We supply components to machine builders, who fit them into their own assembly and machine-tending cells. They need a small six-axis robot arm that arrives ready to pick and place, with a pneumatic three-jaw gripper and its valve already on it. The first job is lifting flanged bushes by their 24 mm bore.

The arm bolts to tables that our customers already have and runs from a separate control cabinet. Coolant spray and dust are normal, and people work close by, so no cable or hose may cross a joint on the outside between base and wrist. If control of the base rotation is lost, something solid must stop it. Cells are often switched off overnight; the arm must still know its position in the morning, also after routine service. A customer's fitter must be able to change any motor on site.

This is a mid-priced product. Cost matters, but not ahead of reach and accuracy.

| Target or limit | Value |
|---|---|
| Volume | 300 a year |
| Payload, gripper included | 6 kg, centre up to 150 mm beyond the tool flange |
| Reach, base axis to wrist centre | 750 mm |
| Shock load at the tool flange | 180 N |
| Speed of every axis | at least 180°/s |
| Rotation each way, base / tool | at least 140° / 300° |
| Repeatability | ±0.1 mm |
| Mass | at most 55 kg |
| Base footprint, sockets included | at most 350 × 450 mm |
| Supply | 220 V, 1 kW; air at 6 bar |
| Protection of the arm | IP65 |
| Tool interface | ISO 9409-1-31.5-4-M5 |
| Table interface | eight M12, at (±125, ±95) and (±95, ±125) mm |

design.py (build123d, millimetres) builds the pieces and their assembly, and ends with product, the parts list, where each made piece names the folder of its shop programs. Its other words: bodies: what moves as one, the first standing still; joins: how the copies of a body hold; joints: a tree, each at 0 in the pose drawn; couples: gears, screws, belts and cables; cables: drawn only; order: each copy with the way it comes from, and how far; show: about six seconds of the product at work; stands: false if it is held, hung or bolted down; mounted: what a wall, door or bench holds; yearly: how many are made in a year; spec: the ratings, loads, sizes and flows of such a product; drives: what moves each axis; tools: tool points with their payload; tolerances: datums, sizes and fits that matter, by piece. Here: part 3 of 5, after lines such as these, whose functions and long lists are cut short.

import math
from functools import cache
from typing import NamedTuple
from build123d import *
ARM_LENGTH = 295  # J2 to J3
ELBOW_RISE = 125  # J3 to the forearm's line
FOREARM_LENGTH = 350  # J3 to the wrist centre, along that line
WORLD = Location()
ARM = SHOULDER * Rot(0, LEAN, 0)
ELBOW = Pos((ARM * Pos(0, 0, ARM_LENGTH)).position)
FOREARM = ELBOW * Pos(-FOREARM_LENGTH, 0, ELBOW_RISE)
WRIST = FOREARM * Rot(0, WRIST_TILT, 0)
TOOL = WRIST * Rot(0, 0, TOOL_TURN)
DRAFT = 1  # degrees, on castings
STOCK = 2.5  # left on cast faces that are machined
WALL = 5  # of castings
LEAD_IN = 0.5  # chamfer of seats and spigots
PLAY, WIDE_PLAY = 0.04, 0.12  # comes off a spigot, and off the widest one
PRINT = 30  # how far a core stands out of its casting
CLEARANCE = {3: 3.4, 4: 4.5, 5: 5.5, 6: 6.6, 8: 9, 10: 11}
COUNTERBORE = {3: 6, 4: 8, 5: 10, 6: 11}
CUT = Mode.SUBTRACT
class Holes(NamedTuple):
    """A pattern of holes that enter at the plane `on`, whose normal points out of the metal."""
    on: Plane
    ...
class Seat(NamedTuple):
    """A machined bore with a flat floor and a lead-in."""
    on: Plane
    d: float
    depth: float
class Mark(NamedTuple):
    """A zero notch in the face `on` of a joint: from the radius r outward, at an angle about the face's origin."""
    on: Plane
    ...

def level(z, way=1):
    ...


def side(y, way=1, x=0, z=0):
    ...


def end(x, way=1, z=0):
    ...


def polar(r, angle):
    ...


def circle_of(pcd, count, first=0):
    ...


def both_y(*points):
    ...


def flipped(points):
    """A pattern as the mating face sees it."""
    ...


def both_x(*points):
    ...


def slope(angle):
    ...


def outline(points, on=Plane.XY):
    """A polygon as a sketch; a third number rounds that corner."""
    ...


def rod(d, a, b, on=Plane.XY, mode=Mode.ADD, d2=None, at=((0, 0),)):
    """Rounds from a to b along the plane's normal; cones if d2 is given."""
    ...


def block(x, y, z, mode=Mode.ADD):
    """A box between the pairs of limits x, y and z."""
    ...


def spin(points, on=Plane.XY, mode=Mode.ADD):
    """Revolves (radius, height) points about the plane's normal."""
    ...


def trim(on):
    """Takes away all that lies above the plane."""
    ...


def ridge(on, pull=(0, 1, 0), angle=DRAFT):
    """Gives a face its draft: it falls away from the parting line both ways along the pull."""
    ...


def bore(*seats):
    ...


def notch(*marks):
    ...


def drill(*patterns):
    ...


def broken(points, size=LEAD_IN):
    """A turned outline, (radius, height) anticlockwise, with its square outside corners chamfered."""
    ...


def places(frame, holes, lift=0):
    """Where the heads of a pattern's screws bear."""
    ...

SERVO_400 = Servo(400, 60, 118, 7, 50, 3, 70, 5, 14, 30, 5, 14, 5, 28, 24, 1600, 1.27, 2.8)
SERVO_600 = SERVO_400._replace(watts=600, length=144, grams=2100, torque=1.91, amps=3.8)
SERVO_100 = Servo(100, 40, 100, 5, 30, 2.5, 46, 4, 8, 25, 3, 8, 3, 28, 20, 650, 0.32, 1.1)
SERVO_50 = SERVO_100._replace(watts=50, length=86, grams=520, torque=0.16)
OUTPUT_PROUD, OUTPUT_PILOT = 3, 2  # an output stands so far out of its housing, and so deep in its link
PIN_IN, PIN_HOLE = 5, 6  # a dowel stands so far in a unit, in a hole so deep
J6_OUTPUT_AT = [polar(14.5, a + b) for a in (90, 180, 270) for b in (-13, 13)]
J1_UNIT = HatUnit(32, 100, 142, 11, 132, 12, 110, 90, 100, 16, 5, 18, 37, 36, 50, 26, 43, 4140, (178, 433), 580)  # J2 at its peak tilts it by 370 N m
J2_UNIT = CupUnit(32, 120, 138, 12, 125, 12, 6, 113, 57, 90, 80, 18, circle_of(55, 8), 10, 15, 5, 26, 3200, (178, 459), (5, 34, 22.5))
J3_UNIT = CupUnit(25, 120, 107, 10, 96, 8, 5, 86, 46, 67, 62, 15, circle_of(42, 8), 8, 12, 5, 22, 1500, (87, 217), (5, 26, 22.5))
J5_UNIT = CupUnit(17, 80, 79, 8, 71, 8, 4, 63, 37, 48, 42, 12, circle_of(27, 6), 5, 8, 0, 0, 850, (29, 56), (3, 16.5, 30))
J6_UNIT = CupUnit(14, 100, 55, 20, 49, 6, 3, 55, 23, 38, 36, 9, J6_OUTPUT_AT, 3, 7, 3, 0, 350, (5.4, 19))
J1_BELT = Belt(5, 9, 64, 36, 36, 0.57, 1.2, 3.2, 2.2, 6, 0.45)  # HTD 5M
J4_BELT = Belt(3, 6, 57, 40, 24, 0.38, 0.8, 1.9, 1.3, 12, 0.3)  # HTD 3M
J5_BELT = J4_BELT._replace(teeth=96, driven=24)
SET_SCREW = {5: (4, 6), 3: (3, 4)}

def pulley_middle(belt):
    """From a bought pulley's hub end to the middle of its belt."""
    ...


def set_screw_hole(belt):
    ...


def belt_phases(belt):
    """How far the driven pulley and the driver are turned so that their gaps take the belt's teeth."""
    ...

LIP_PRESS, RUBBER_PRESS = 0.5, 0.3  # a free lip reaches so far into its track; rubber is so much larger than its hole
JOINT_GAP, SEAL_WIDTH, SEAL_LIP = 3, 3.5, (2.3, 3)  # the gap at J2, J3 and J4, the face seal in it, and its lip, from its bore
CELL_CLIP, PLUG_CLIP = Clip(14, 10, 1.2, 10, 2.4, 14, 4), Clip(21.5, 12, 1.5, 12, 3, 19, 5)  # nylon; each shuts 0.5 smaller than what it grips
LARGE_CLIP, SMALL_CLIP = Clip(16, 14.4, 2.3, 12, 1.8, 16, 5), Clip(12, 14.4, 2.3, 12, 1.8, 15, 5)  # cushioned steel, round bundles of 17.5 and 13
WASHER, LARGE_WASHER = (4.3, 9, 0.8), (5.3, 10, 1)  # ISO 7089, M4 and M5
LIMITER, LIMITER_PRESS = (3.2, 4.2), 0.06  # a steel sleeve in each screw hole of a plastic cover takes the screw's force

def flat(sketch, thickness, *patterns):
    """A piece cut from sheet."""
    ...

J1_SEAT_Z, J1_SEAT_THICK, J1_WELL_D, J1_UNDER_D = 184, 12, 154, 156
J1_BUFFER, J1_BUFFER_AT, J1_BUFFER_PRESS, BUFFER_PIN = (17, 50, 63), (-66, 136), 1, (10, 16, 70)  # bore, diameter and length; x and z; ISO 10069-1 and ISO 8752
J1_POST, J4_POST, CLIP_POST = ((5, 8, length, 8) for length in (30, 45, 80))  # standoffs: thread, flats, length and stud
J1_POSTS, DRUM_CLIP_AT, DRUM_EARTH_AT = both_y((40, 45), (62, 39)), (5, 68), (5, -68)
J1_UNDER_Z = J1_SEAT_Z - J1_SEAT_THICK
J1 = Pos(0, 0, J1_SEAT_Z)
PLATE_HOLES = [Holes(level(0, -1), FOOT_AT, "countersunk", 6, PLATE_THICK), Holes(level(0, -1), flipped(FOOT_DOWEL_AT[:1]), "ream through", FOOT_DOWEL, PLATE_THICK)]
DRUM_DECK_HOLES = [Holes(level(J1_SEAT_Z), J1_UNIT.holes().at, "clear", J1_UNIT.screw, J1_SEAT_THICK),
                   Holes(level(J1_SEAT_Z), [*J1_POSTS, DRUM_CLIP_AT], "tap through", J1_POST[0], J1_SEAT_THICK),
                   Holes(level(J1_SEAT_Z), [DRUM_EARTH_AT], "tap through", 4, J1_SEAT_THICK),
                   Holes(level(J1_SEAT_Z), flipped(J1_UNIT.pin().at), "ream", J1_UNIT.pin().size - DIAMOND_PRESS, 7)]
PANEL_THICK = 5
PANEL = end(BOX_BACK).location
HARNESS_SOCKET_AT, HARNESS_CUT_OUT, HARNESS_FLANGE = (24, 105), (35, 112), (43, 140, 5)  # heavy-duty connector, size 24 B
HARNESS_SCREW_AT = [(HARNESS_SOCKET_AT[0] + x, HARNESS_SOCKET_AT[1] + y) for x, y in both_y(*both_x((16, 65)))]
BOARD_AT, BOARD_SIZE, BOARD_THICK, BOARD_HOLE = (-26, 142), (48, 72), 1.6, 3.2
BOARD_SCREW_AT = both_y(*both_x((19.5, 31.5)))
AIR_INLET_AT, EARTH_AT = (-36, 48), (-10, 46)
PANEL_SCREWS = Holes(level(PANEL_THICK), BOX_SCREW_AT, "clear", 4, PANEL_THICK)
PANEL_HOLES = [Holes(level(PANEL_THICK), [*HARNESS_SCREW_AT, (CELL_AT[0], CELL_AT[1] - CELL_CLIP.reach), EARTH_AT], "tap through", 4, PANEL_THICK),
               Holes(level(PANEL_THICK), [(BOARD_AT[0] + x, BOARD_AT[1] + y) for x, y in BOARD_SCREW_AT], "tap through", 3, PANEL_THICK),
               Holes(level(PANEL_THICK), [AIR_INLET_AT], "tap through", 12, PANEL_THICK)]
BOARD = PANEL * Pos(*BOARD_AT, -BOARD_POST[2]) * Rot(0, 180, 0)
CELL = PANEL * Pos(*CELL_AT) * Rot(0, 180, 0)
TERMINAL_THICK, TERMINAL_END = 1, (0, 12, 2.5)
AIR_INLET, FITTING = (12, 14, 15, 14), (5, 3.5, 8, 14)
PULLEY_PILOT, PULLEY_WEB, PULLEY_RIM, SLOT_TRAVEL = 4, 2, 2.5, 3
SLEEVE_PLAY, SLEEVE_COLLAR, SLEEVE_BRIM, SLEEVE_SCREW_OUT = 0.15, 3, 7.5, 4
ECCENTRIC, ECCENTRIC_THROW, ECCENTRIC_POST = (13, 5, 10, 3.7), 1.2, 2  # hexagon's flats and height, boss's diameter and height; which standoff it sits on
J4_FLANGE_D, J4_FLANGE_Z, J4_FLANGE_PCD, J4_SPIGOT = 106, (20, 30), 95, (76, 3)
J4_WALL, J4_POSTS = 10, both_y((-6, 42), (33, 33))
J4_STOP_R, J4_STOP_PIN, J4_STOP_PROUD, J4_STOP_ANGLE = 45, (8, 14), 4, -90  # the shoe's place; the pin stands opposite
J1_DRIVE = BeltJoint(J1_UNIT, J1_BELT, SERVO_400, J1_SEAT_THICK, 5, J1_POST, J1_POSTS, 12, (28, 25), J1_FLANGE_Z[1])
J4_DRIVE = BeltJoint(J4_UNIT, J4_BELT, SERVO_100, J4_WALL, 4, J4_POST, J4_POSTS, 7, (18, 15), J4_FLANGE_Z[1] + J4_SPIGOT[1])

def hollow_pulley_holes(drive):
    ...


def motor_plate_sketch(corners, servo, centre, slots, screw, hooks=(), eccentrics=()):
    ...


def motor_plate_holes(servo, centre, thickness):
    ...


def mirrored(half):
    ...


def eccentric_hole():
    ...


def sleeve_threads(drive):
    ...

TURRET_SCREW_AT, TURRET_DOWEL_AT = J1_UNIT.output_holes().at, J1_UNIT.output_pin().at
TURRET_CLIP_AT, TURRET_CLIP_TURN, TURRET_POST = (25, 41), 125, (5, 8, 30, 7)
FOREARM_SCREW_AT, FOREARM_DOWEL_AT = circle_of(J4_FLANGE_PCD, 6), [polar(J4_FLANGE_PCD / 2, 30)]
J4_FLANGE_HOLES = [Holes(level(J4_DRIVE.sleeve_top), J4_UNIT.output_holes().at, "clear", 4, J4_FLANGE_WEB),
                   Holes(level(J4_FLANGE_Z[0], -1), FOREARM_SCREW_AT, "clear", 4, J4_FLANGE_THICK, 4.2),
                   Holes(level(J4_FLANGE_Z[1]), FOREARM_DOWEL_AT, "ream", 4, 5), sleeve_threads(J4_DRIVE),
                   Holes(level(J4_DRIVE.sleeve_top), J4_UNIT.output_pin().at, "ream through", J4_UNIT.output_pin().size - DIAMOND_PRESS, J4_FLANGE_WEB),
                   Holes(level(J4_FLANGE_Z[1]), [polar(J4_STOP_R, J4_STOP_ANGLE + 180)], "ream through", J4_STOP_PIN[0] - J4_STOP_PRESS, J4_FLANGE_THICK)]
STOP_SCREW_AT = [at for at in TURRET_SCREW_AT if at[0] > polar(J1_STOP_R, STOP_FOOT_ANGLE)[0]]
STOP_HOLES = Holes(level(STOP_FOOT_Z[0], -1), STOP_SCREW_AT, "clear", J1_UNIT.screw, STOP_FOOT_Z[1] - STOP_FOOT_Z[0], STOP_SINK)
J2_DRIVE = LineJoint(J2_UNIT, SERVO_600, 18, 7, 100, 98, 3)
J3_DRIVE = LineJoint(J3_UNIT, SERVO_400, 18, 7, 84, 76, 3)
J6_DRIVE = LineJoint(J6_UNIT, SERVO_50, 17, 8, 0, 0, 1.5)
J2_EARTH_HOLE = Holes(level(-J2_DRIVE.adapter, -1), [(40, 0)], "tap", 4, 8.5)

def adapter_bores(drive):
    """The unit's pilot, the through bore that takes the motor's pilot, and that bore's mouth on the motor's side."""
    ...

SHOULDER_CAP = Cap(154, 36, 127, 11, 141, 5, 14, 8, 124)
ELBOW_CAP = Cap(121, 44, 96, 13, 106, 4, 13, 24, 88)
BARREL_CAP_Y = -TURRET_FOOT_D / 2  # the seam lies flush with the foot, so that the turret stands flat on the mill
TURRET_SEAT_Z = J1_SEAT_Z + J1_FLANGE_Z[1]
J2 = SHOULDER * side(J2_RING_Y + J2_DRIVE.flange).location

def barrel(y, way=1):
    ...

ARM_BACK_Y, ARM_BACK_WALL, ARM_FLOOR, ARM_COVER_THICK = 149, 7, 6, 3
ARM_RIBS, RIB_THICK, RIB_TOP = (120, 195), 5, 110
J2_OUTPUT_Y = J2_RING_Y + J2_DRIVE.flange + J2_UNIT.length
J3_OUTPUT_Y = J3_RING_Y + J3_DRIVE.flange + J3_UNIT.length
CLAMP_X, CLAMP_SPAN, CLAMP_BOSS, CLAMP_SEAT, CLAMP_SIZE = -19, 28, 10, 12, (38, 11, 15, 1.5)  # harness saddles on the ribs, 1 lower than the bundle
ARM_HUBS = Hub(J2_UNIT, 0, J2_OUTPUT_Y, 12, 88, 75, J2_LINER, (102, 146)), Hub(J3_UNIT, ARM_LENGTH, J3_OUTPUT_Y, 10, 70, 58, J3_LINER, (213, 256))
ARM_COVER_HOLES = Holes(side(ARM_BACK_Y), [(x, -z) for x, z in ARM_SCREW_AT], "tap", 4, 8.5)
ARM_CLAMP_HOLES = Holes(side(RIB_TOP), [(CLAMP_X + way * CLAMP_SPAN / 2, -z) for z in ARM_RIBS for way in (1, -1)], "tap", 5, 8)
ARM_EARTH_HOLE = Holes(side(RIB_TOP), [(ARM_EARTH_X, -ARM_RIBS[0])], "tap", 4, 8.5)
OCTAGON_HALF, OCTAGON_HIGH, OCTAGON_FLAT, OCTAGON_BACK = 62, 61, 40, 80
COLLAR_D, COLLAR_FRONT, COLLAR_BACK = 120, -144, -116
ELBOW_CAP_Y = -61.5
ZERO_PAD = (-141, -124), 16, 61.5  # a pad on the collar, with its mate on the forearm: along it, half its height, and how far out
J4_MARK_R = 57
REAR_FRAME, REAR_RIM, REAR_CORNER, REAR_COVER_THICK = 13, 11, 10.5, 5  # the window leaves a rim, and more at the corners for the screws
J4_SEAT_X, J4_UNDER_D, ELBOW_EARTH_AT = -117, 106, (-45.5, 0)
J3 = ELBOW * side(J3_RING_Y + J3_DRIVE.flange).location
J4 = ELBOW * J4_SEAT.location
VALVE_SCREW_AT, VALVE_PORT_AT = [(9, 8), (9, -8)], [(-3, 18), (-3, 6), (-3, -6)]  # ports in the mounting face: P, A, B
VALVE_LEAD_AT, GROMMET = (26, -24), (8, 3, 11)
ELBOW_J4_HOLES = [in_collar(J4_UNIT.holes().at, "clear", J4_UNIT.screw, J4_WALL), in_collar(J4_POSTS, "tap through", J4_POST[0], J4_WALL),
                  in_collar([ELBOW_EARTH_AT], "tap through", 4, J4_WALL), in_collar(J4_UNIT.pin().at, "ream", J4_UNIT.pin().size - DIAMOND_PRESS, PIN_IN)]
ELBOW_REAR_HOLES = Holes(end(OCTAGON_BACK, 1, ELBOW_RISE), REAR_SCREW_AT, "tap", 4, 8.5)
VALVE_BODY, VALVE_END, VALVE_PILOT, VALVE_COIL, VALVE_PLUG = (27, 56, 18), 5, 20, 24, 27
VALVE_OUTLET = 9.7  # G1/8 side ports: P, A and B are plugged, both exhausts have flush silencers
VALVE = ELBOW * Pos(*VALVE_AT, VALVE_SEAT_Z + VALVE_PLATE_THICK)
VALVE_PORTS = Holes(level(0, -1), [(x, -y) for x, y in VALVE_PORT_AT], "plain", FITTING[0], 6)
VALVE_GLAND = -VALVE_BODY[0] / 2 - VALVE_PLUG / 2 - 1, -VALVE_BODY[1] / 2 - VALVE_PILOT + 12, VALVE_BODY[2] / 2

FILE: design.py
def make_valve_body():
    wide, long, high = VALVE_BODY
    with BuildPart() as valve:
        block((-wide / 2, wide / 2), (-long / 2, long / 2), (0, high))
        fillet(valve.edges().filter_by(Axis.Y), 1)
        block((0.5 - wide / 2, wide / 2 - 0.5), (long / 2, long / 2 + VALVE_END), (0.5, high - 0.5))
        block((0.5 - wide / 2, wide / 2 - 0.5), (-long / 2 - VALVE_PILOT, -long / 2), (0.5, high - 0.5))
        rod(5, 0, 1.5, end(0.5 - wide / 2, -1, high / 2), at=[(-long / 2 - VALVE_PILOT / 2, 0)])  # hand button
        rod(VALVE_OUTLET, -4, 0, end(-wide / 2, -1, high / 2), CUT, at=both_x((8, 0)))
        rod(VALVE_OUTLET, -2.5, 0, end(wide / 2, 1, high / 2), CUT, at=[(0, 0), *both_x((17, 0))])
        rod(CLEARANCE[3], 0, high, mode=CUT, at=VALVE_SCREW_AT)
        drill(VALVE_PORTS)
    return valve.part


def make_valve_coil():
    wide, long, high = VALVE_BODY
    start = -long / 2 - VALVE_PILOT
    with BuildPart() as coil:
        block((-wide / 2, wide / 2), (start - VALVE_COIL, start), (0, high))
        block((-wide / 2 - VALVE_PLUG - 1, -wide / 2 - 1), (start - VALVE_COIL - 1, start), (0.5, high - 0.5))  # plug
        chamfer(coil.edges().filter_by(Axis.X), 0.8)
        block((-wide / 2 - 1, -wide / 2), (start - VALVE_COIL + 2, start - 2), (2, high - 2))
        rod(17, 0, 7, side(start - VALVE_COIL, -1, 2, high / 2))  # nut
        rod(15, 0, VALVE_GLAND[1] - start, side(start, 1, VALVE_GLAND[0], high / 2))
    return coil.part


FOREARM_PLUG = 22, 44  # the J5 and J6 lines part here, so that the forearm comes off and the J4 belt slips over their ends

def make_forearm_plug():
    d, length = FOREARM_PLUG
    with BuildPart() as plug:
        rod(d, -length / 2, length / 2, end(0, z=PLUG_CLIP.height()))
        chamfer(plug.edges().filter_by(GeomType.CIRCLE), 2)
    return plug.part


def make_grommet():
    d, hole, flange = GROMMET
    r = (d + RUBBER_PRESS) / 2
    with BuildPart() as grommet:  # its bead springs out behind the wall
        spin([(hole / 2, -WALL - 2), (r - 0.5, -WALL - 2), (r + 0.6, -WALL), (r, -WALL), (r, 0), (flange / 2, 0), (flange / 2 - 1, 1.5), (hole / 2, 1.5)])
    return grommet.part


# ---------------------------------------------------------------- forearm: the wrist centre at the origin, x toward the elbow
CHEEK_D, CHEEK_HALF, CHEEK_INNER, CHEEK_OUTER = 100, 44, 37.5, 62
TAPER_X, TAPER_Y = (133, 182), 47  # the cheeks' outer faces draw in toward the collar
FOREARM_DISC_X, FOREARM_DISC_D = 195, 119
FOREARM_BACK = FOREARM_LENGTH + COLLAR_FRONT - JOINT_GAP
BRIDGE_FRONT, BRIDGE_NOSE, BRIDGE_KNEE_X, BRIDGE_HALF, BRIDGE_CROWN = 80, 30, 115, 43, 18  # the body between the cheeks
SPINE = [(BRIDGE_KNEE_X + 0.5, 43.6, (32, 43.2), (35, 41)), (188, 59, (17, 57), (32, 45)), (196, 58, (15, 55.5), (31, 46))]  # its roof: x, ridge, eaves and foot
FOREARM_WALL, FOREARM_RING, POCKET_END, POCKET_D = 4.5, 14, 176, 72
J5_SEAT_Y, J5_WELL_D, BEARING_WELL_D, J5_PLATE_Y, J5_PLATE_THICK = -56, 81, 76, -54, 4
J5_PLATE_X, J5_PLATE_HALF, J5_PLATE_AT, J5_HOOK_AT = (68, 146), 31, both_y((76, 24), (138, 24)), [(138, 0)]
WRIST_BEARING, WRIST_BEARING_Y, BEARING_BOSS_Y = (50, 65, 7), 40.5, 50  # 6810
BEARING_FIT, BEARING_PLAY = 0.02, 0.03  # the inner ring is pressed on, m5; the outer slides into a plain bore, finds its place and is bonded there
CHEEK_PAD_X, CHEEK_PAD_Y, CHEEK_PAD_Z, CHEEK_EARTH_Z = (129, 147), (43, 54), 9, 19  # two pads in the far cheek carry the harness clip and the earth screw
CHEEK_CLIP_X = sum(CHEEK_PAD_X) / 2
J5_ZERO_PIN = 4, -44  # with the tool square to the forearm, a pin passes the far cheek here into the wrist
COVER_SCREW_AT, COVER_TAIL_AT = both_y(polar(45, 135), (60, 38.5), (125, 38.5)), both_y((188, 38.5))
COVER_FIXINGS = (CHEEK_OUTER, COVER_SCREW_AT), (TAPER_Y, COVER_TAIL_AT)
COVER_STEPS = [(TAPER_Y - 1, 50.3, 44.3), (CHEEK_OUTER + 5, 49.9, 43.9), (70, 48, 42), (71.5, 43, 36), (75, 34, 25), (80, 30, 20.5), (82.5, 27, 17.5)]  # y, radius, half height
COVER_ROOM = [(TAPER_Y - 2, 47.8, 41.8), (66, 47.4, 41.4), (68, 46, 40), (69.1, 42, 35.2), (73, 32.4, 23.4), (78.3, 28, 18.6), (80, 25.8, 16.3)]
COVER_FACET, COVER_SEAT, COVER_WALL, COVER_BOSS = ((135, 82.5), (FOREARM_DISC_X, 54)), 3, 2.5, 9
J5 = FOREARM * side(J5_SEAT_Y - J5_UNIT.flange).location
J5_MOTOR_SIDE = FOREARM * side(J5_PLATE_Y, -1).location

FOREARM_J4_SEAT = Seat(end(FOREARM_BACK), J4_SPIGOT[0], FOREARM_RING)
FOREARM_J4_HOLES = [Holes(end(FOREARM_BACK), [(y, x) for x, y in FOREARM_SCREW_AT], "tap", 4, 7.5),
                    Holes(end(FOREARM_BACK), [(-y, -x) for x, y in FOREARM_DOWEL_AT], "ream", 4, 6)]
FOREARM_J5_SEATS = [Seat(side(-CHEEK_OUTER, -1), J5_WELL_D, CHEEK_OUTER + J5_SEAT_Y), Seat(side(J5_SEAT_Y, -1), J5_UNIT.body, -J5_SEAT_Y - CHEEK_INNER + 1)]
FOREARM_J5_HOLES = [Holes(side(J5_SEAT_Y, -1), J5_UNIT.holes().at, "tap", 4, 10.5), Holes(side(J5_PLATE_Y, -1), J5_PLATE_AT, "tap", 4, 7.5)]
FOREARM_BEARING_SEATS = [Seat(side(CHEEK_OUTER), BEARING_WELL_D, CHEEK_OUTER - BEARING_BOSS_Y),
                         Seat(side(BEARING_BOSS_Y), WRIST_BEARING[1] + BEARING_PLAY, BEARING_BOSS_Y - CHEEK_INNER + 1)]
FOREARM_PAD_HOLES = [Holes(side(CHEEK_PAD_Y[1]), [(CHEEK_CLIP_X, y)], "tap through", size, CHEEK_PAD_Y[1] - CHEEK_PAD_Y[0])
                     for y, size in ((-SMALL_CLIP.reach, SMALL_CLIP.screw), (CHEEK_EARTH_Z, 4))]
FOREARM_COVER_HOLES = [[Holes(side(way * y, way), at, "tap", 3, 6.5) for y, at in COVER_FIXINGS] for way in (-1, 1)]
FOREARM_ZERO_HOLE = Holes(side(CHEEK_OUTER), [(J5_ZERO_PIN[1], 0)], "ream through", J5_ZERO_PIN[0], CHEEK_OUTER - CHEEK_INNER + 1)
FOREARM_MARK = Mark(end(FOREARM_BACK), J4_MARK_R, 180)


def keyhole(y, r, half, length):
    """A cheek's outline: round at the wrist, straight behind it."""
    with BuildSketch(side(y, -1)) as sketch:
        Circle(r)
        Rectangle(length, 2 * half, align=(Align.MIN, Align.CENTER))
        fillet([v for v in sketch.vertices() if 0 < v.X < length - 1], 8)
    return sketch.sketch


def seam(out=0):
    """The line between cheek and cover, seen from above."""
    return [(-CHEEK_D, CHEEK_OUTER + out), (TAPER_X[0], CHEEK_OUTER + out), (TAPER_X[1], TAPER_Y + out), (FOREARM_DISC_X, TAPER_Y + out)]


def beyond_seam(way):
    return outline([(x, way * y) for x, y in [*seam(), (FOREARM_DISC_X, CHEEK_D), (-CHEEK_D, CHEEK_D)]])


def bridge(inset, x):
    """Square behind the wrist and round at the collar."""
    wide, high, r = CHEEK_INNER + 3, BRIDGE_HALF - inset, FOREARM_DISC_D / 2 - 1.5 - 1.5 * inset
    square = Wire.make_polygon([(BRIDGE_KNEE_X, way * y, way * high) for way in (1, -1) for y in (wide, BRIDGE_CROWN, -BRIDGE_CROWN, -wide)])
    turns = (45, 80, 100, 135, 225, 260, 280, 315, 405)
    circle = Wire([Edge.make_three_point_arc(*[(x, *polar(r, t)) for t in (a, (a + b) / 2, b)]) for a, b in zip(turns, turns[1:])])
    return Solid.make_loft([square, circle], ruled=True)


def nose(inset):
    front, knee = BRIDGE_FRONT + inset, BRIDGE_NOSE - inset
    upper = [(front + 0.3, knee - 1, 4), (BRIDGE_KNEE_X, BRIDGE_HALF - inset)]
    return outline([(front - 0.3, 0), *upper, *[(p[0], -p[1], *p[2:]) for p in upper[::-1]]], Plane.XZ)


def spine(way):
    """The roofed rib on the bridge, which narrows toward the collar."""
    with BuildPart() as rib:
        loft([outline([(y, way * z) for y, z in [(-foot[0], foot[1]), foot, eaves, (0, top), (-eaves[0], eaves[1])]], end(x)) for x, top, eaves, foot in SPINE], ruled=True)
    return rib.part


def forearm_pad(back):
    """The mate of the pad on the collar."""
    _, half, out = ZERO_PAD
    with BuildPart() as pad:
        spin([(TAPER_Y, FOREARM_DISC_X + 0.5), (FOREARM_DISC_D / 2 - 2, FOREARM_DISC_X + 0.5), (out, FOREARM_DISC_X + 2.5), (out, back), (TAPER_Y, back)], end(0))
        block((0, back + 1), (-out - 1, 0), (-half, half), Mode.INTERSECT)
    return pad.part


def forearm_cheeks():
    outer = seam(STOCK + 0.5)
    with BuildPart() as cheeks:
        plan = [*outer[:3], (FOREARM_DISC_X + 3, outer[3][1]), (FOREARM_DISC_X + 3, CHEEK_INNER), (-CHEEK_D, CHEEK_INNER)]
        extrude(outline([(x, -y) for x, y in plan]), amount=CHEEK_D / 2 + 1, both=True, taper=DRAFT)
        extrude(keyhole(CHEEK_D, CHEEK_D / 2, CHEEK_HALF, FOREARM_BACK), amount=2 * CHEEK_D, mode=Mode.INTERSECT)
        mirror(about=Plane.XZ)
    return cheeks.part


@cache
def forearm_skin():
    """The fork's outside as cast, parted at z = 0."""
    back = FOREARM_BACK + STOCK + 1
    with BuildPart() as skin:
        add(bridge(0, FOREARM_DISC_X))
        for way in (1, -1):
            trim(side(way * (TAPER_Y + 1), way))
        extrude(nose(0), amount=CHEEK_INNER + 3, both=True)
        add(forearm_cheeks())
        spin([(0, FOREARM_DISC_X - 2), (TAPER_Y, FOREARM_DISC_X - 2), (FOREARM_DISC_D / 2 - 1, FOREARM_DISC_X + 0.2), (FOREARM_DISC_D / 2, FOREARM_DISC_X + 2),
              (FOREARM_DISC_D / 2, back), (0, back)], end(0))
        add([spine(1), spine(-1), forearm_pad(back)])
        ridge(end(back - 0.1), (0, 0, 1))
    return skin.part


def cheek_pocket(way):
    """The room in a cheek, with its core print; bosses stand in it for the screws."""
    half, floor = CHEEK_HALF - WALL, CHEEK_INNER + WALL + 0.5
    band = [(POCKET_END, 0), (POCKET_END - 4, half, 6), (52, half, 6), (44, 16), (25, 14), (24, 0)]
    with BuildPart() as pocket:
        extrude(outline(band + [(p[0], -p[1], *p[2:]) for p in band[-2:0:-1]], side(way * floor, way)), amount=CHEEK_OUTER + PRINT - floor, dir=(0, way, 0))
        boss = -J5_SEAT_Y if way < 0 else BEARING_BOSS_Y
        rod(CHEEK_D - 16, 0, boss + STOCK, side(0, way), CUT)
        rod(POCKET_D, boss + STOCK, CHEEK_OUTER + PRINT, side(0, way))
        rod(11, 0, CHEEK_OUTER + 2, side(0, way), CUT, at=COVER_SCREW_AT)
    return pocket.part


@cache
def forearm_core():
    with BuildPart() as core:
        add(bridge(FOREARM_WALL, FOREARM_BACK - FOREARM_RING))
        for way in (1, -1):
            trim(side(way * (TAPER_Y - FOREARM_WALL - 1), way))
        extrude(nose(FOREARM_WALL), amount=CHEEK_INNER + 8, both=True)
        block((BRIDGE_KNEE_X, POCKET_END + 1), (-CHEEK_INNER - 8, CHEEK_INNER + 8), (6 - BRIDGE_HALF, BRIDGE_HALF - 6))
        for way in (1, -1):
            add(cheek_pocket(way))
        for x, z in J5_PLATE_AT:  # pads of the motor plate
            block((x - 7, x + 7), (J5_PLATE_Y - STOCK, -CHEEK_INNER - 3), (math.copysign(17, z), math.copysign(CHEEK_HALF, z)), CUT)
        for way in (1, -1):
            block(CHEEK_PAD_X, (CHEEK_PAD_Y[0], CHEEK_PAD_Y[1] + STOCK), (way * CHEEK_PAD_Z, way * CHEEK_HALF), CUT)
        rod(J4_SPIGOT[0] - 4, FOREARM_BACK - FOREARM_RING - 1, FOREARM_BACK + PRINT + 10, end(0))
        rod(J5_UNIT.body - 4, -CHEEK_OUTER, CHEEK_OUTER, side(0))
    return core.part


def j5_plate_recess():
    with BuildSketch(side(J5_PLATE_Y, -1, sum(J5_PLATE_X) / 2)) as recess:
        RectangleRounded(J5_PLATE_X[1] - J5_PLATE_X[0] + 2 * SLOT_TRAVEL, 2 * J5_PLATE_HALF + 2, 6.5)
    return recess.sketch


def cheek_pad_recess():
    with BuildSketch(side(CHEEK_PAD_Y[1], 1, CHEEK_CLIP_X)) as recess:
        RectangleRounded(CHEEK_PAD_X[1] - CHEEK_PAD_X[0] + 10, 2 * CHEEK_EARTH_Z + 16, 6.5)
    return recess.sketch


def make_forearm():
    with BuildPart() as fork:
        add(forearm_skin())
        add(forearm_core(), mode=CUT)
        trim(end(FOREARM_BACK))
        for way in (1, -1):
            extrude(beyond_seam(way), amount=CHEEK_D, both=True, mode=CUT)
        for recess in (j5_plate_recess(), cheek_pad_recess()):
            extrude(recess, amount=10, mode=CUT)
        bore(FOREARM_J4_SEAT, *FOREARM_J5_SEATS, *FOREARM_BEARING_SEATS)
        drill(*FOREARM_J4_HOLES, *FOREARM_J5_HOLES, *FOREARM_COVER_HOLES[0], *FOREARM_COVER_HOLES[1], *FOREARM_PAD_HOLES, FOREARM_ZERO_HOLE)
        notch(FOREARM_MARK)
    return fork.part


def cover_body(steps, inset):
    """The cover's outside, or the room in it round the screw bosses."""
    (x0, y0), (x1, y1) = COVER_FACET
    with BuildPart() as body:
        loft([keyhole(y, r, half, FOREARM_DISC_X - 0.5 - inset - (y - TAPER_Y) * slope(DRAFT)) for y, r, half in steps], ruled=True)
        trim(Plane((x0, y0, 0), z_dir=(y0 - y1, x1 - x0, 0)).offset(-inset))
        if inset:
            for y, at in COVER_FIXINGS:
                rod(COVER_BOSS, y, y0, side(0), CUT, COVER_BOSS + 0.8, at)
    return body.part


@cache
def make_side_cover():
    """Drawn on the +y cheek; turned about x it fits the other."""
    with BuildPart() as cover:
        add(cover_body(COVER_STEPS, 0))
        extrude(beyond_seam(1), amount=CHEEK_D, both=True, mode=Mode.INTERSECT)
        add(cover_body(COVER_ROOM, COVER_WALL), mode=CUT)
        for y, at in COVER_FIXINGS:
            rod(LIMITER[1], y, y + COVER_SEAT, side(0), CUT, at=at)
            rod(COUNTERBORE[3], y + COVER_SEAT, y + 20, side(0), CUT, COUNTERBORE[3] + 0.6, at)
    return cover.part


def make_blanking_plug():
    r = (J5_ZERO_PIN[0] + RUBBER_PRESS) / 2
    with BuildPart() as plug:
        spin([(0, -5), (r - LEAD_IN, -5), (r, -4), (r, 0), (r + 1, 0), (r + 1, 1.5), (0, 1.5)])
    return plug.part


def j5_motor_plate_sketch():
    return motor_plate_sketch(mirrored([(J5_PLATE_X[1], J5_PLATE_HALF), (J5_PLATE_X[0], J5_PLATE_HALF)]), SERVO_100, J5_BELT.centres(), J5_PLATE_AT, 4, J5_HOOK_AT)


def make_j5_motor_plate():
    return flat(j5_motor_plate_sketch(), J5_PLATE_THICK, motor_plate_holes(SERVO_100, J5_BELT.centres(), J5_PLATE_THICK))


# ---------------------------------------------------------------- wrist: the wrist centre at the origin, the tool along -z
WRIST_HALF, WRIST_BLOCK, WRIST_BROW, WRIST_SEAM, WRIST_TOP, WRIST_NOSE, WRIST_HUB_R = 36, 38, -47, 46, 68, -63, 50
WRIST_EAR, EAR_INNER = [(-25, -73, 6), (15, -94, 10), (33, -81, 8)], 29  # guards beside the J6 reducer
WRIST_ROOM_X, WRIST_ROOM_Y, WRIST_ROOM_ROUND = 30, (-24, 27), 8.5
WRIST_BORE, STUB_PILOT, STUB_PILOT_D, STUB_END, STUB_PCD = 33, 2, 49, 53, 41
WRIST_CAP_STEPS = [(WRIST_SEAM, WRIST_BROW, WRIST_BLOCK, WRIST_HALF), (52, -45, 37.8, 35.8), (58, -39, 36, 35), (59, -35, 34, 32.5),
                   (65, -32, 31, 32), (WRIST_TOP, -29, 28, 29)]  # z, front, back, half width
WRIST_CAP_ROOM = [(WRIST_SEAM, -44.3, 35.5, 33.5), (51, -42.6, 35.3, 33.3), (55.8, -37.6, 33.8, 32.6), (57, -33, 32, 30.2),
                  (63.8, -29.7, 28.9, 29.6), (WRIST_TOP - 2.5, -28, 27, 27.5)]
WRIST_CAP_AT, WRIST_CAP_SEAT = both_y((-40, 30), (33.5, 31)), 3
J6_SCREW_AT, J6_DOWEL_AT, WRIST_EARTH_AT = both_y(*both_x((33.5, 14))), both_x((33.5, 0)), (-37, 0)
AIR_PORT_AT, AIR_PORT_ROOM = both_y((26, 20)), (10, 18)  # the gripper's air passes the J6 adapter, with a push-in fitting on each side
J5_OUTPUT_Y = J5_SEAT_Y - J5_UNIT.flange + J5_UNIT.length
J5_WEB = WRIST_ROOM_Y[0] - J5_OUTPUT_Y
WRIST_FLOOR = WRIST_NOSE + J6_DRIVE.flange
J6 = WRIST * level(WRIST_NOSE, -1).location
J6_OUTPUT = TOOL * level(WRIST_NOSE, -1).location

WRIST_J5_SEATS = [Seat(side(-WRIST_HALF, -1), J5_UNIT.body + 2, WRIST_HALF + J5_OUTPUT_Y - OUTPUT_PILOT), Seat(side(J5_OUTPUT_Y - OUTPUT_PILOT, -1), J5_UNIT.output, OUTPUT_PILOT)]
WRIST_J5_HOLES = Holes(side(J5_OUTPUT_Y, -1), J5_UNIT.output_at, "clear", J5_UNIT.output_screw, J5_WEB)
WRIST_J5_PIN = Holes(side(J5_OUTPUT_Y, -1), flipped(J5_UNIT.output_pin().at), "ream through", J5_UNIT.pin[0], J5_WEB)
WRIST_STUB_SEATS = [Seat(side(WRIST_HALF), STUB_PILOT_D, STUB_PILOT), Seat(side(WRIST_HALF - STUB_PILOT), WRIST_BORE, WRIST_HALF - STUB_PILOT - WRIST_ROOM_Y[1] + 1)]
WRIST_STUB_HOLES = Holes(side(WRIST_HALF - STUB_PILOT), circle_of(STUB_PCD, 4, 45), "tap through", 4, WRIST_HALF - STUB_PILOT - WRIST_ROOM_Y[1])
WRIST_CAP_HOLES = Holes(level(WRIST_SEAM), WRIST_CAP_AT, "tap", 3, 6.5)
WRIST_J6_HOLES = Holes(level(WRIST_FLOOR, -1), J6_SCREW_AT, "tap", 4, 9.5)
WRIST_J6_PINS = Holes(level(WRIST_FLOOR, -1), J6_DOWEL_AT, "ream", 4, 6)
WRIST_PORT_ROOMS = Holes(level(WRIST_FLOOR, -1), AIR_PORT_AT, "plain", *AIR_PORT_ROOM)
WRIST_EARTH_HOLE = Holes(level(WRIST_SEAM), [WRIST_EARTH_AT], "tap", 4, 8.5)
WRIST_ZERO_HOLE = FOREARM_ZERO_HOLE._replace(on=side(WRIST_HALF), kind="ream", depth=6)


def wrist_profile(on):
    low = -math.sqrt(WRIST_HUB_R ** 2 - WRIST_BLOCK ** 2)
    high = math.sqrt(WRIST_HUB_R ** 2 - WRIST_BROW ** 2)
    with BuildSketch(on) as sketch:
        with BuildLine():
            Polyline((-WRIST_BLOCK, low), (-WRIST_BLOCK, WRIST_NOSE), (-WRIST_BLOCK + 8, WRIST_NOSE), *[p[:2] for p in WRIST_EAR], (WRIST_BLOCK, WRIST_NOSE),
                     (WRIST_BLOCK, WRIST_SEAM), (WRIST_BROW, WRIST_SEAM), (WRIST_BROW, high))
            ThreePointArc((WRIST_BROW, high), (-WRIST_HUB_R, 0), (-WRIST_BLOCK, low))
        make_face()
        for x, z, r in [*WRIST_EAR, (-WRIST_BLOCK, low, 9), (WRIST_BROW, high, 20), (-WRIST_BLOCK + 8, WRIST_NOSE, 9)]:
            fillet(sketch.vertices().sort_by_distance((x, z, 0))[0], r)
    return sketch.sketch


def wrist_room(on):
    with BuildSketch(on) as sketch:
        with Locations((0, sum(WRIST_ROOM_Y) / 2)):
            RectangleRounded(2 * WRIST_ROOM_X, WRIST_ROOM_Y[1] - WRIST_ROOM_Y[0], WRIST_ROOM_ROUND)
    return sketch.sketch


def make_wrist_body():
    with BuildPart() as wrist:
        extrude(wrist_profile(Plane.XZ), amount=WRIST_HALF, both=True)
        block((-CHEEK_D, CHEEK_D), (-EAR_INNER, EAR_INNER), (-CHEEK_D, WRIST_FLOOR), CUT)
        extrude(wrist_room(level(WRIST_FLOOR)), amount=WRIST_SEAM - WRIST_FLOOR, mode=CUT)
        bore(*WRIST_J5_SEATS, *WRIST_STUB_SEATS)
        drill(WRIST_J5_HOLES, WRIST_J5_PIN, WRIST_STUB_HOLES, WRIST_ZERO_HOLE, WRIST_CAP_HOLES, WRIST_EARTH_HOLE, WRIST_J6_HOLES, WRIST_J6_PINS, WRIST_PORT_ROOMS)
    return wrist.part


def wrist_cap_body(steps, floor, inset):
    """The cap's outside, or the room in it, less the screw notches at the corners."""
    with BuildPart() as body:
        loft([outline([(front, -half, 2), (back, -half, 2), (back, half, 2), (front, half, 2)], level(z)) for z, front, back, half in steps], ruled=True)
        for x, y in WRIST_CAP_AT:
            for z in (floor, WRIST_TOP + 1):
                out = inset + (z - floor) * slope(DRAFT)
                with BuildSketch(level(z)), Locations((x + math.copysign(6.8, x), y + math.copysign(6.8, y))):
                    RectangleRounded(20 + 2 * out, 20 + 2 * out, 3.2 + out)
            loft(mode=CUT)
    return body.part


def wrist_cap_room():
    return wrist_cap_body(WRIST_CAP_ROOM, WRIST_SEAM - 1, COVER_WALL)


def make_wrist_cap():
    with BuildPart() as cap:
        add(wrist_cap_body(WRIST_CAP_STEPS, WRIST_SEAM + WRIST_CAP_SEAT, 0))
        add(wrist_cap_room(), mode=CUT)
        drill(Holes(level(WRIST_SEAM + WRIST_CAP_SEAT), WRIST_CAP_AT, "plain", LIMITER[1], WRIST_CAP_SEAT))
    return cap.part


def stub_profile():
    """The hollow journal in the far cheek; z is the wrist's y."""
    low, pilot, r, collar = WRIST_HALF - STUB_PILOT, (STUB_PILOT_D - PLAY) / 2, (WRIST_BEARING[0] + BEARING_FIT) / 2, WRIST_BEARING_Y + WRIST_BEARING[2]
    return broken([(WRIST_BORE / 2, low), (pilot, low), (pilot, WRIST_HALF + 1), (r, WRIST_HALF + 3), (r, collar), (r + 2, collar), (r + 2, STUB_END), (WRIST_BORE / 2, STUB_END)])


STUB_HOLES = Holes(level(STUB_END), WRIST_STUB_HOLES.at, "clear", 4, STUB_END - WRIST_HALF + STUB_PILOT)


def make_wrist_stub():
    with BuildPart() as stub:
        spin(stub_profile())
        drill(STUB_HOLES)
    return stub.part


J6_ADAPTER_SIZE, J6_BOSS_ROUND = (2 * WRIST_BLOCK, 2 * EAR_INNER - 0.2), 4
J6_ADAPTER_HOLES = [Holes(level(0), J6_SCREW_AT, "clear", 4, J6_DRIVE.flange), Holes(level(0), J6_UNIT.holes().at, "tap", 3, 5.8),
                    Holes(level(0), flipped(AIR_PORT_AT), "tap through", FITTING[0], J6_DRIVE.flange), J6_DRIVE.motor_holes(),
                    Holes(level(0), J6_DOWEL_AT, "ream through", WRIST_J6_PINS.size, J6_DRIVE.flange)]


def j6_adapter_sketches():
    with BuildSketch() as plate:
        RectangleRounded(*J6_ADAPTER_SIZE, 1)
    with BuildSketch() as boss:
        RectangleRounded(SERVO_50.frame, SERVO_50.frame, J6_BOSS_ROUND)
    return plate.sketch, boss.sketch


def make_j6_adapter():
    plate, boss = j6_adapter_sketches()
    with BuildPart() as adapter:
        extrude(plate, amount=-J6_DRIVE.flange)
        extrude(boss, amount=-J6_DRIVE.adapter)
        bore(*adapter_bores(J6_DRIVE))
        drill(*J6_ADAPTER_HOLES)
    return adapter.part


# ---------------------------------------------------------------- tool flange and gripper: z runs outward from the J6 reducer's input face
FLANGE_D, FLANGE_PCD, FLANGE_RECESS, FLANGE_PIN, FLANGE_FACE = 40, 31.5, (20, 4), 5, 35  # ISO 9409-1-31.5-4-M5; its pin hole is the zero of J6
SKIRT_D, SKIRT_START, ADAPTER_D, ADAPTER_END, ADAPTER_SPIGOT = 52, 24, 56, 43, (16, 2)
GRIPPER_PLATE, GRIPPER_PLATE_ROUND, GRIPPER_PLATE_EDGE = (62, 88, 20), 3, 1
GRIPPER_D, GRIPPER_PILOT, GRIPPER_END = 46, 2, 102
JAW_R, JAW_WIDTH, JAW_DEPTH, JAW_PROUD, JAW_ANGLES, JAW_SCREW_R = (11, 27), 8, 6, 5, (60, 180, 300), (16.5, 23)
JAW_RELEASE = 2  # of a jaw's stroke of 3; the fingers press outward on the bush's bore with 1 to spare
FINGER_FOOT, FINGER_R, FINGER_END, FINGER_FILLET = 5, (5, 11.3), 172, 2.2
BUSH_D, BUSH_BORE, BUSH_Z, BUSH_FLANGE = 48, 24, (149, 190), (52, 4)
GRIPPER_PORTS = [(-55, 74), (-55, 88)]  # angle and height
PLATE_END = ADAPTER_END + GRIPPER_PLATE[2]
GRIPPER_START = PLATE_END - GRIPPER_PILOT
FINGER_START = GRIPPER_END + JAW_PROUD
FLANGE_SCREW_AT, PLATE_SCREW_AT, GRIPPER_SCREW_AT = circle_of(FLANGE_PCD, 4, 45), circle_of(46, 4, 15), circle_of(34, 3)

FLANGE_HOLES = [Holes(level(FLANGE_FACE), J6_OUTPUT_AT, "clear", 3, FLANGE_FACE - J6_UNIT.length, 5.5), Holes(level(FLANGE_FACE), FLANGE_SCREW_AT, "tap", 5, 8.5),
                Holes(level(FLANGE_FACE), [(FLANGE_PCD / 2, 0)], "ream", FLANGE_PIN, 5)]
GRIPPER_ADAPTER_HOLES = [Holes(level(ADAPTER_END), FLANGE_SCREW_AT, "countersunk", 5, ADAPTER_END - FLANGE_FACE),
                         Holes(level(ADAPTER_END), PLATE_SCREW_AT, "tap", 4, 7), Holes(level(ADAPTER_END), FLANGE_HOLES[2].at, "ream through", FLANGE_PIN, ADAPTER_END - FLANGE_FACE)]
GRIPPER_PLATE_SEATS = [Seat(level(ADAPTER_END, -1), ADAPTER_SPIGOT[0], GRIPPER_START - ADAPTER_END), Seat(level(PLATE_END), GRIPPER_D, GRIPPER_PILOT)]
GRIPPER_PLATE_HOLES = [Holes(level(PLATE_END), PLATE_SCREW_AT, "clear", 4, GRIPPER_PLATE[2], 9.5), Holes(level(GRIPPER_START), GRIPPER_SCREW_AT, "tap", 3, 8)]
GRIPPER_HOLES = Holes(level(GRIPPER_END), GRIPPER_SCREW_AT, "clear", 3, GRIPPER_END - GRIPPER_START, 7)
JAW_HOLES = Holes(level(FINGER_START), [(r, 0) for r in JAW_SCREW_R], "plain", 3, 6.5)
FINGER_HOLES = Holes(level(FINGER_START + FINGER_FOOT), JAW_HOLES.at, "clear", 3, FINGER_FOOT)


def tool_flange_profile():
    face, r = J6_UNIT.length, (FLANGE_D - PLAY) / 2
    return broken([(J6_UNIT.output / 2, face - OUTPUT_PILOT), (r, face - OUTPUT_PILOT), (r, FLANGE_FACE), (FLANGE_RECESS[0] / 2, FLANGE_FACE),
                   (FLANGE_RECESS[0] / 2, FLANGE_FACE - FLANGE_RECESS[1]), (6, FLANGE_FACE - FLANGE_RECESS[1]), (6, face), (J6_UNIT.output / 2, face)], 0.3)


def make_tool_flange():
    with BuildPart() as flange:
        spin(tool_flange_profile())
        drill(*FLANGE_HOLES)
    return flange.part


def gripper_adapter_profile():
    spigot, tip = (ADAPTER_SPIGOT[0] - PLAY) / 2, ADAPTER_END + ADAPTER_SPIGOT[1]
    return broken([(FLANGE_D / 2, SKIRT_START), (SKIRT_D / 2, SKIRT_START), (SKIRT_D / 2, FLANGE_FACE), (ADAPTER_D / 2, FLANGE_FACE), (ADAPTER_D / 2, ADAPTER_END),
                   (spigot, ADAPTER_END), (spigot, tip), (6, tip), (6, FLANGE_FACE), (FLANGE_D / 2, FLANGE_FACE)])


def make_gripper_adapter():
    with BuildPart() as adapter:
        spin(gripper_adapter_profile())
        drill(*GRIPPER_ADAPTER_HOLES)
    return adapter.part


def gripper_plate_sketch():
    with BuildSketch() as sketch:
        RectangleRounded(*GRIPPER_PLATE[:2], GRIPPER_PLATE_ROUND)
    return sketch.sketch


def make_gripper_plate():
    with BuildPart() as plate:
        extrude(gripper_plate_sketch().moved(Pos(0, 0, ADAPTER_END)), amount=GRIPPER_PLATE[2])
        chamfer(plate.faces().filter_by(Axis.Z).edges(), GRIPPER_PLATE_EDGE)
        bore(*GRIPPER_PLATE_SEATS)
        drill(*GRIPPER_PLATE_HOLES)
    return plate.part


def gripper_port(angle, z):
    return Holes(Plane((*polar(GRIPPER_D / 2 - 1, angle), z), z_dir=(*polar(1, angle), 0)), [(0, 0)], "plain", FITTING[0], 5.5)


def jaw_section(gap):
    low, half = GRIPPER_END - JAW_DEPTH - gap, JAW_WIDTH / 2 + gap
    right = [(half + 1.5, low), (half + 1.5, low + 3 + 2 * gap), (half, low + 3 + 2 * gap), (half, FINGER_START)]
    return right + [(-y, z) for y, z in right[::-1]]


def make_gripper_body():
    with BuildPart() as gripper:
        rod(GRIPPER_D - PLAY, GRIPPER_START, GRIPPER_END)
        for angle in JAW_ANGLES:
            way = Plane((*polar(JAW_R[0] - JAW_RELEASE, angle), 0), (*polar(1, angle + 90), 0), (*polar(1, angle), 0))
            extrude(outline(jaw_section(0.03), way), amount=GRIPPER_D / 2, dir=way.z_dir, mode=CUT)
        for port in GRIPPER_PORTS:
            rod(11, 0, 2, gripper_port(*port).on, CUT)
            drill(gripper_port(*port))
        drill(GRIPPER_HOLES)
    return gripper.part


@cache
def make_gripper_jaw():
    with BuildPart() as jaw:
        extrude(outline(jaw_section(0), end(JAW_R[0])), amount=JAW_R[1] - JAW_R[0], dir=(1, 0, 0))
        drill(JAW_HOLES)
    return jaw.part


def finger_profile(on):
    heel = FINGER_START + FINGER_FOOT
    return outline([(FINGER_R[0], FINGER_START), (JAW_R[1], FINGER_START), (JAW_R[1], heel), (FINGER_R[1], heel, FINGER_FILLET), (FINGER_R[1], FINGER_END - 3),
                    (FINGER_R[1] - 1.5, FINGER_END), (FINGER_R[0], FINGER_END)], on)


@cache
def make_finger():
    with BuildPart() as finger:
        extrude(finger_profile(Plane.XZ), amount=JAW_WIDTH / 2, both=True)
        drill(FINGER_HOLES)
    return finger.part


def make_workpiece():
    (top, low), (flange, thick) = BUSH_Z, BUSH_FLANGE
    with BuildPart() as bush:
        spin(broken([(BUSH_BORE / 2, top), (BUSH_D / 2, top), (BUSH_D / 2, low - thick), (flange / 2, low - thick), (flange / 2, low), (BUSH_BORE / 2, low)], 0.8))
    return bush.part


# ---------------------------------------------------------------- places of the drives
def spun(frame, angle):
    return frame * Rot(0, 0, angle)


def axis_of(frame, way=1):
    return [round(way * v, 6) for v in Plane(frame).z_dir]


def point_of(frame, *point):
    return [round(v, 3) for v in (frame * Pos(*point)).position]


def way_of(frame, *way):
    return [round(v, 4) for v in ((frame * Pos(*way)).position - frame.position).normalized()]


FLIP = Rot(180, 0, 0)
J1_PHASE, J4_PHASE, J5_PHASE = (belt_phases(belt) for belt in (J1_BELT, J4_BELT, J5_BELT))
J1_INPUT, J4_INPUT, J5_INPUT = spun(J1, J1_PHASE[0]), spun(J4, J4_PHASE[0]), spun(J5_MOTOR_SIDE, J5_PHASE[0])
J2_OUTPUT, J3_OUTPUT = ARM * side(J2_OUTPUT_Y - J2_UNIT.length).location, ARM * side(J3_OUTPUT_Y - J3_UNIT.length, z=ARM_LENGTH).location
J5_OUTPUT = WRIST * side(J5_OUTPUT_Y - J5_UNIT.length).location
SERVOS = {1: SERVO_400, 2: SERVO_600, 3: SERVO_400, 4: SERVO_100, 5: SERVO_100, 6: SERVO_50}
MOTOR_FACE = {1: J1 * J1_DRIVE.motor(), 2: J2 * J2_DRIVE.motor(), 3: J3 * J3_DRIVE.motor(), 4: J4 * J4_DRIVE.motor(),
              5: J5_MOTOR_SIDE * Pos(J5_BELT.centres(), 0, 0), 6: J6 * J6_DRIVE.motor()}
MOTOR = {n: spun(MOTOR_FACE[n], turn) for n, turn in {1: 0, 2: 0, 3: -90, 4: -90, 5: 90, 6: 0}.items()}  # turned so that the plug is free
ROTOR = {n: spun(MOTOR_FACE[n], turn) for n, turn in {1: J1_PHASE[1], 2: 0, 3: 0, 4: J4_PHASE[1], 5: J5_PHASE[1], 6: 0}.items()}
J5_PULLEY_Z = J5_PLATE_Y - J5_SEAT_Y + J5_UNIT.flange + 1
J1_PULLEY = ROTOR[1] * Pos(0, 0, J1_DRIVE.belt_z() - J1_DRIVE.motor().position.Z + pulley_middle(J1_BELT)) * FLIP
SMALL_PULLEYS = [ROTOR[4] * Pos(0, 0, J4_DRIVE.belt_z() - J4_DRIVE.motor().position.Z - pulley_middle(J4_BELT)),
                 ROTOR[5] * Pos(0, 0, J5_PULLEY_Z), J5_INPUT * Pos(0, 0, J5_PULLEY_Z)]
LINE_JOINTS = {2: (J2, J2_DRIVE), 3: (J3, J3_DRIVE), 6: (J6, J6_DRIVE)}
SHOULDER_CAP_AT, ELBOW_CAP_AT = barrel(BARREL_CAP_Y, -1).location, ELBOW * side(ELBOW_CAP_Y, -1).location
ARM_BACK = ARM * Plane((0, ARM_BACK_Y, 0), x_dir=(-1, 0, 0), z_dir=(0, 1, 0)).location
ELBOW_BACK = ELBOW * end(OCTAGON_BACK, 1, ELBOW_RISE).location

SADDLES = [ARM * side(RIB_TOP, 1, CLAMP_X, z).location for z in ARM_RIBS]
JAWS = [spun(J6_OUTPUT, angle) for angle in JAW_ANGLES]
BOARD_POSTS = places(PANEL, PANEL_HOLES[1], -PANEL_THICK)
VALVE_FITTINGS = places(VALVE, VALVE_PORTS)
GRIPPER_FITTINGS = [J6_OUTPUT * gripper_port(*port).on.location for port in GRIPPER_PORTS]


def posts(frame, drive):
    return [frame * Pos(*at, -drive.under) * FLIP for at in drive.posts]


J4_POST_ENDS = [at * Pos(0, 0, J4_POST[2] + J4_DRIVE.plate) for at in posts(J4, J4_DRIVE)]
CLIP_POSTS = [Pos(*DRUM_CLIP_AT, J1_UNDER_Z) * FLIP, J4_POST_ENDS[1]]  # the second holds the J4 motor plate in place of a screw
DRUM_CLIP = CLIP_POSTS[0] * Pos(0, LARGE_CLIP.reach, CLIP_POST[2])
TURRET_CLIP = spun(Pos(*TURRET_CLIP_AT, TURRET_SEAT_Z), TURRET_CLIP_TURN) * Pos(0, LARGE_CLIP.reach, TURRET_POST[2])
ELBOW_CLIP = spun(CLIP_POSTS[1], 180) * Pos(0, PLUG_CLIP.reach, CLIP_POST[2])
CHEEK_CLIP = FOREARM * side(CHEEK_PAD_Y[1], x=CHEEK_CLIP_X).location
EARTH_POINTS = {"Plate": ("base", PANEL * Pos(*EARTH_AT) * Rot(0, 180, 0)), "Drum": ("base", spun(Pos(*DRUM_EARTH_AT, J1_UNDER_Z) * FLIP, -90)),
                "Arm": ("upper arm", *places(ARM, ARM_EARTH_HOLE)), "Turret": ("turret", spun(*places(J2, J2_EARTH_HOLE), 180)),
                "Elbow": ("elbow", J4 * Pos(*ELBOW_EARTH_AT, -J4_WALL) * FLIP), "Forearm": ("forearm", spun(*places(FOREARM, FOREARM_PAD_HOLES[1]), 90)),
                "Wrist": ("wrist", spun(*places(WRIST, WRIST_EARTH_HOLE), -60))}
HUB_DOWELS = [at for frame, unit in ((J2_OUTPUT, J2_UNIT), (J3_OUTPUT, J3_UNIT)) for at in places(frame, unit.output_pin(), -PIN_IN)]
ADAPTER_DOWELS = [at for n in (2, 3) for frame, drive in [LINE_JOINTS[n]] for at in places(frame, drive.pin_hole(), -drive.flange - PIN_IN)]
LEVER_PIN, J4_STOP = side(0, 1, *J1_BUFFER_AT).location, spun(J4, J4_STOP_ANGLE)
OUTER_FITTINGS = places(J6, J6_ADAPTER_HOLES[2])
INNER_FITTINGS = [at * Pos(0, 0, -J6_DRIVE.flange) * FLIP for at in OUTER_FITTINGS]
COVER_SEATS = [[at for holes in cover for at in places(FOREARM, holes)] for cover in FOREARM_COVER_HOLES]
CAP_SEATS = places(WRIST, WRIST_CAP_HOLES)
PLUG_SEATS = [ARM * side(hub.face + hub.floor, z=hub.z).location for hub in ARM_HUBS]


def motor_screws(n):
    return [MOTOR[n] * Pos(*at, -SERVOS[n].flange) * FLIP for at in SERVOS[n].holes()]


def retainer_at(n):
    frame, drive = LINE_JOINTS[n]
    return frame * Pos(0, 0, drive.tip() + 0.5)


def turned_round(spots):
    return [at * FLIP for at in spots]


# name: standard, thread, length, body, places
SCREWS = {
    "Base plate screw": ("ISO10642", 6, 25, "base", places(WORLD, PLATE_HOLES[0])),
    "Connector plate screw": ("ISO4762", 4, 12, "base", places(PANEL, PANEL_SCREWS)),
    "Harness socket screw": ("ISO4762", 4, 10, "base", [PANEL * Pos(*at, PANEL_THICK + HARNESS_FLANGE[2]) for at in HARNESS_SCREW_AT]),
    "Board screw": ("ISO4762", 3, 6, "base", [BOARD * Pos(*at, BOARD_THICK) for at in BOARD_SCREW_AT]),
    "Cell clip screw": ("ISO4762", 4, 8, "base", [CELL * CELL_CLIP.screw_at() * Pos(0, 0, WASHER[2])]),
    **{f"{name} earth screw": ("ISO4762", 4, 6 if name == "Plate" else 8, body, [at * Pos(0, 0, TERMINAL_THICK)]) for name, (body, at) in EARTH_POINTS.items()},
    "Drum clip screw": ("ISO4762", 5, 8, "base", [DRUM_CLIP * LARGE_CLIP.screw_at()]),
    "J1 reducer screw": ("ISO4762", 5, 20, "base", turned_round(places(WORLD, DRUM_DECK_HOLES[0], -J1_SEAT_THICK))),
    "J1 motor plate screw": ("ISO4762", 5, 12, "base", [at * Pos(0, 0, J1_POST[2] + J1_DRIVE.plate) for at in posts(J1, J1_DRIVE)]),
    "J1 motor screw": ("ISO4762", 5, 12, "base", motor_screws(1)),
    "J1 pulley screw": ("ISO4762", 3, 20, "J1 input", places(J1_INPUT, hollow_pulley_holes(J1_DRIVE))),
    "J1 set screw": ("ISO4026", *SET_SCREW[5], "J1 rotor", places(J1_PULLEY, set_screw_hole(J1_BELT))),
    "Turret screw": ("ISO4762", 5, 30, "turret", places(J1, J1_UNIT.output_holes()._replace(at=[at for at in TURRET_SCREW_AT if at not in STOP_SCREW_AT]))),
    "J1 stop screw": ("ISO4762", 5, 35, "turret", places(J1, STOP_HOLES)),
    "J1 sleeve screw": ("ISO4762", 3, 8, "turret", places(J1, sleeve_threads(J1_DRIVE), SLEEVE_COLLAR)),
    "Turret clip screw": ("ISO4762", 5, 8, "turret", [TURRET_CLIP * LARGE_CLIP.screw_at()]),
    "J2 motor screw": ("ISO4762", 5, 16, "turret", motor_screws(2)),
    "J2 end screw": ("ISO4762", 5, 12, "J2 rotor", [retainer_at(2) * Pos(0, 0, J2_DRIVE.washer)]),
    "J2 tie screw": ("ISO4762", 4, 10, "turret", places(J2, J2_DRIVE.tie_holes())),
    "J2 reducer screw": ("ISO4762", 6, 30, "turret", places(J2, J2_UNIT.holes())),
    "Shoulder cap screw": ("ISO4762", 5, 16, "turret", places(SHOULDER_CAP_AT, SHOULDER_CAP.holes())),
    "J2 output screw": ("ISO4762", 10, 25, "upper arm", turned_round(places(ARM, ARM_HUBS[0].holes(), -ARM_HUBS[0].floor))),
    "J3 output screw": ("ISO4762", 8, 20, "upper arm", turned_round(places(ARM, ARM_HUBS[1].holes(), -ARM_HUBS[1].floor))),
    "Saddle screw": ("ISO4762", 5, 8, "upper arm", places(ARM, ARM_CLAMP_HOLES, CLAMP_SIZE[3])),
    "Arm cover screw": ("ISO7380", 4, 10, "upper arm", places(ARM, ARM_COVER_HOLES, ARM_COVER_THICK)),
    "J3 motor screw": ("ISO4762", 5, 16, "elbow", motor_screws(3)),
    "J3 end screw": ("ISO4762", 5, 12, "J3 rotor", [retainer_at(3) * Pos(0, 0, J3_DRIVE.washer)]),
    "J3 tie screw": ("ISO4762", 4, 10, "elbow", places(J3, J3_DRIVE.tie_holes())),
    "J3 reducer screw": ("ISO4762", 5, 25, "elbow", places(J3, J3_UNIT.holes())),
    "Elbow cap screw": ("ISO4762", 4, 30, "elbow", places(ELBOW_CAP_AT, ELBOW_CAP.holes())),
    "Rear cover screw": ("ISO7380", 4, 12, "elbow", places(ELBOW, ELBOW_REAR_HOLES, REAR_COVER_THICK)),
    "Valve screw": ("ISO7380", 3, 25, "elbow", [VALVE * Pos(*at, VALVE_BODY[2]) for at in VALVE_SCREW_AT]),
    "J4 reducer screw": ("ISO4762", 4, 16, "elbow", turned_round(places(ELBOW, ELBOW_J4_HOLES[0], -J4_WALL))),
    "J4 motor plate screw": ("ISO4762", 5, 12, "elbow", [J4_POST_ENDS[0], J4_POST_ENDS[3]]),
    "J4 eccentric screw": ("ISO4762", 5, 16, "elbow", places(J4_POST_ENDS[ECCENTRIC_POST], eccentric_hole())),
    "Elbow clip screw": ("ISO4762", 5, 12, "elbow", [ELBOW_CLIP * PLUG_CLIP.screw_at() * Pos(0, 0, LARGE_WASHER[2])]),
    "J4 motor screw": ("ISO4762", 4, 10, "elbow", motor_screws(4)),
    "J4 pulley screw": ("ISO4762", 3, 14, "J4 input", places(J4_INPUT, hollow_pulley_holes(J4_DRIVE))),
    "J4 set screw": ("ISO4026", *SET_SCREW[3], "J4 rotor", places(SMALL_PULLEYS[0], set_screw_hole(J4_BELT))),
    "J4 output screw": ("ISO4762", 4, 16, "forearm", places(J4, J4_FLANGE_HOLES[0])),
    "J4 sleeve screw": ("ISO4762", 3, 8, "forearm", places(J4, sleeve_threads(J4_DRIVE), SLEEVE_COLLAR)),
    "Cheek clip screw": ("ISO4762", 5, 10, "forearm", [CHEEK_CLIP * SMALL_CLIP.screw_at()]),
    "Forearm screw": ("ISO4762", 4, 12, "forearm", places(J4, J4_FLANGE_HOLES[1])),
    "J5 reducer screw": ("ISO4762", 4, 16, "forearm", places(FOREARM, FOREARM_J5_HOLES[0], J5_UNIT.flange)),
    "J5 motor plate screw": ("ISO4762", 4, 10, "forearm", places(FOREARM, FOREARM_J5_HOLES[1], J5_PLATE_THICK)),
    "J5 motor screw": ("ISO4762", 4, 10, "forearm", motor_screws(5)),
    "J5 set screw": ("ISO4026", *SET_SCREW[3], "J5 rotor", places(SMALL_PULLEYS[1], set_screw_hole(J5_BELT))),
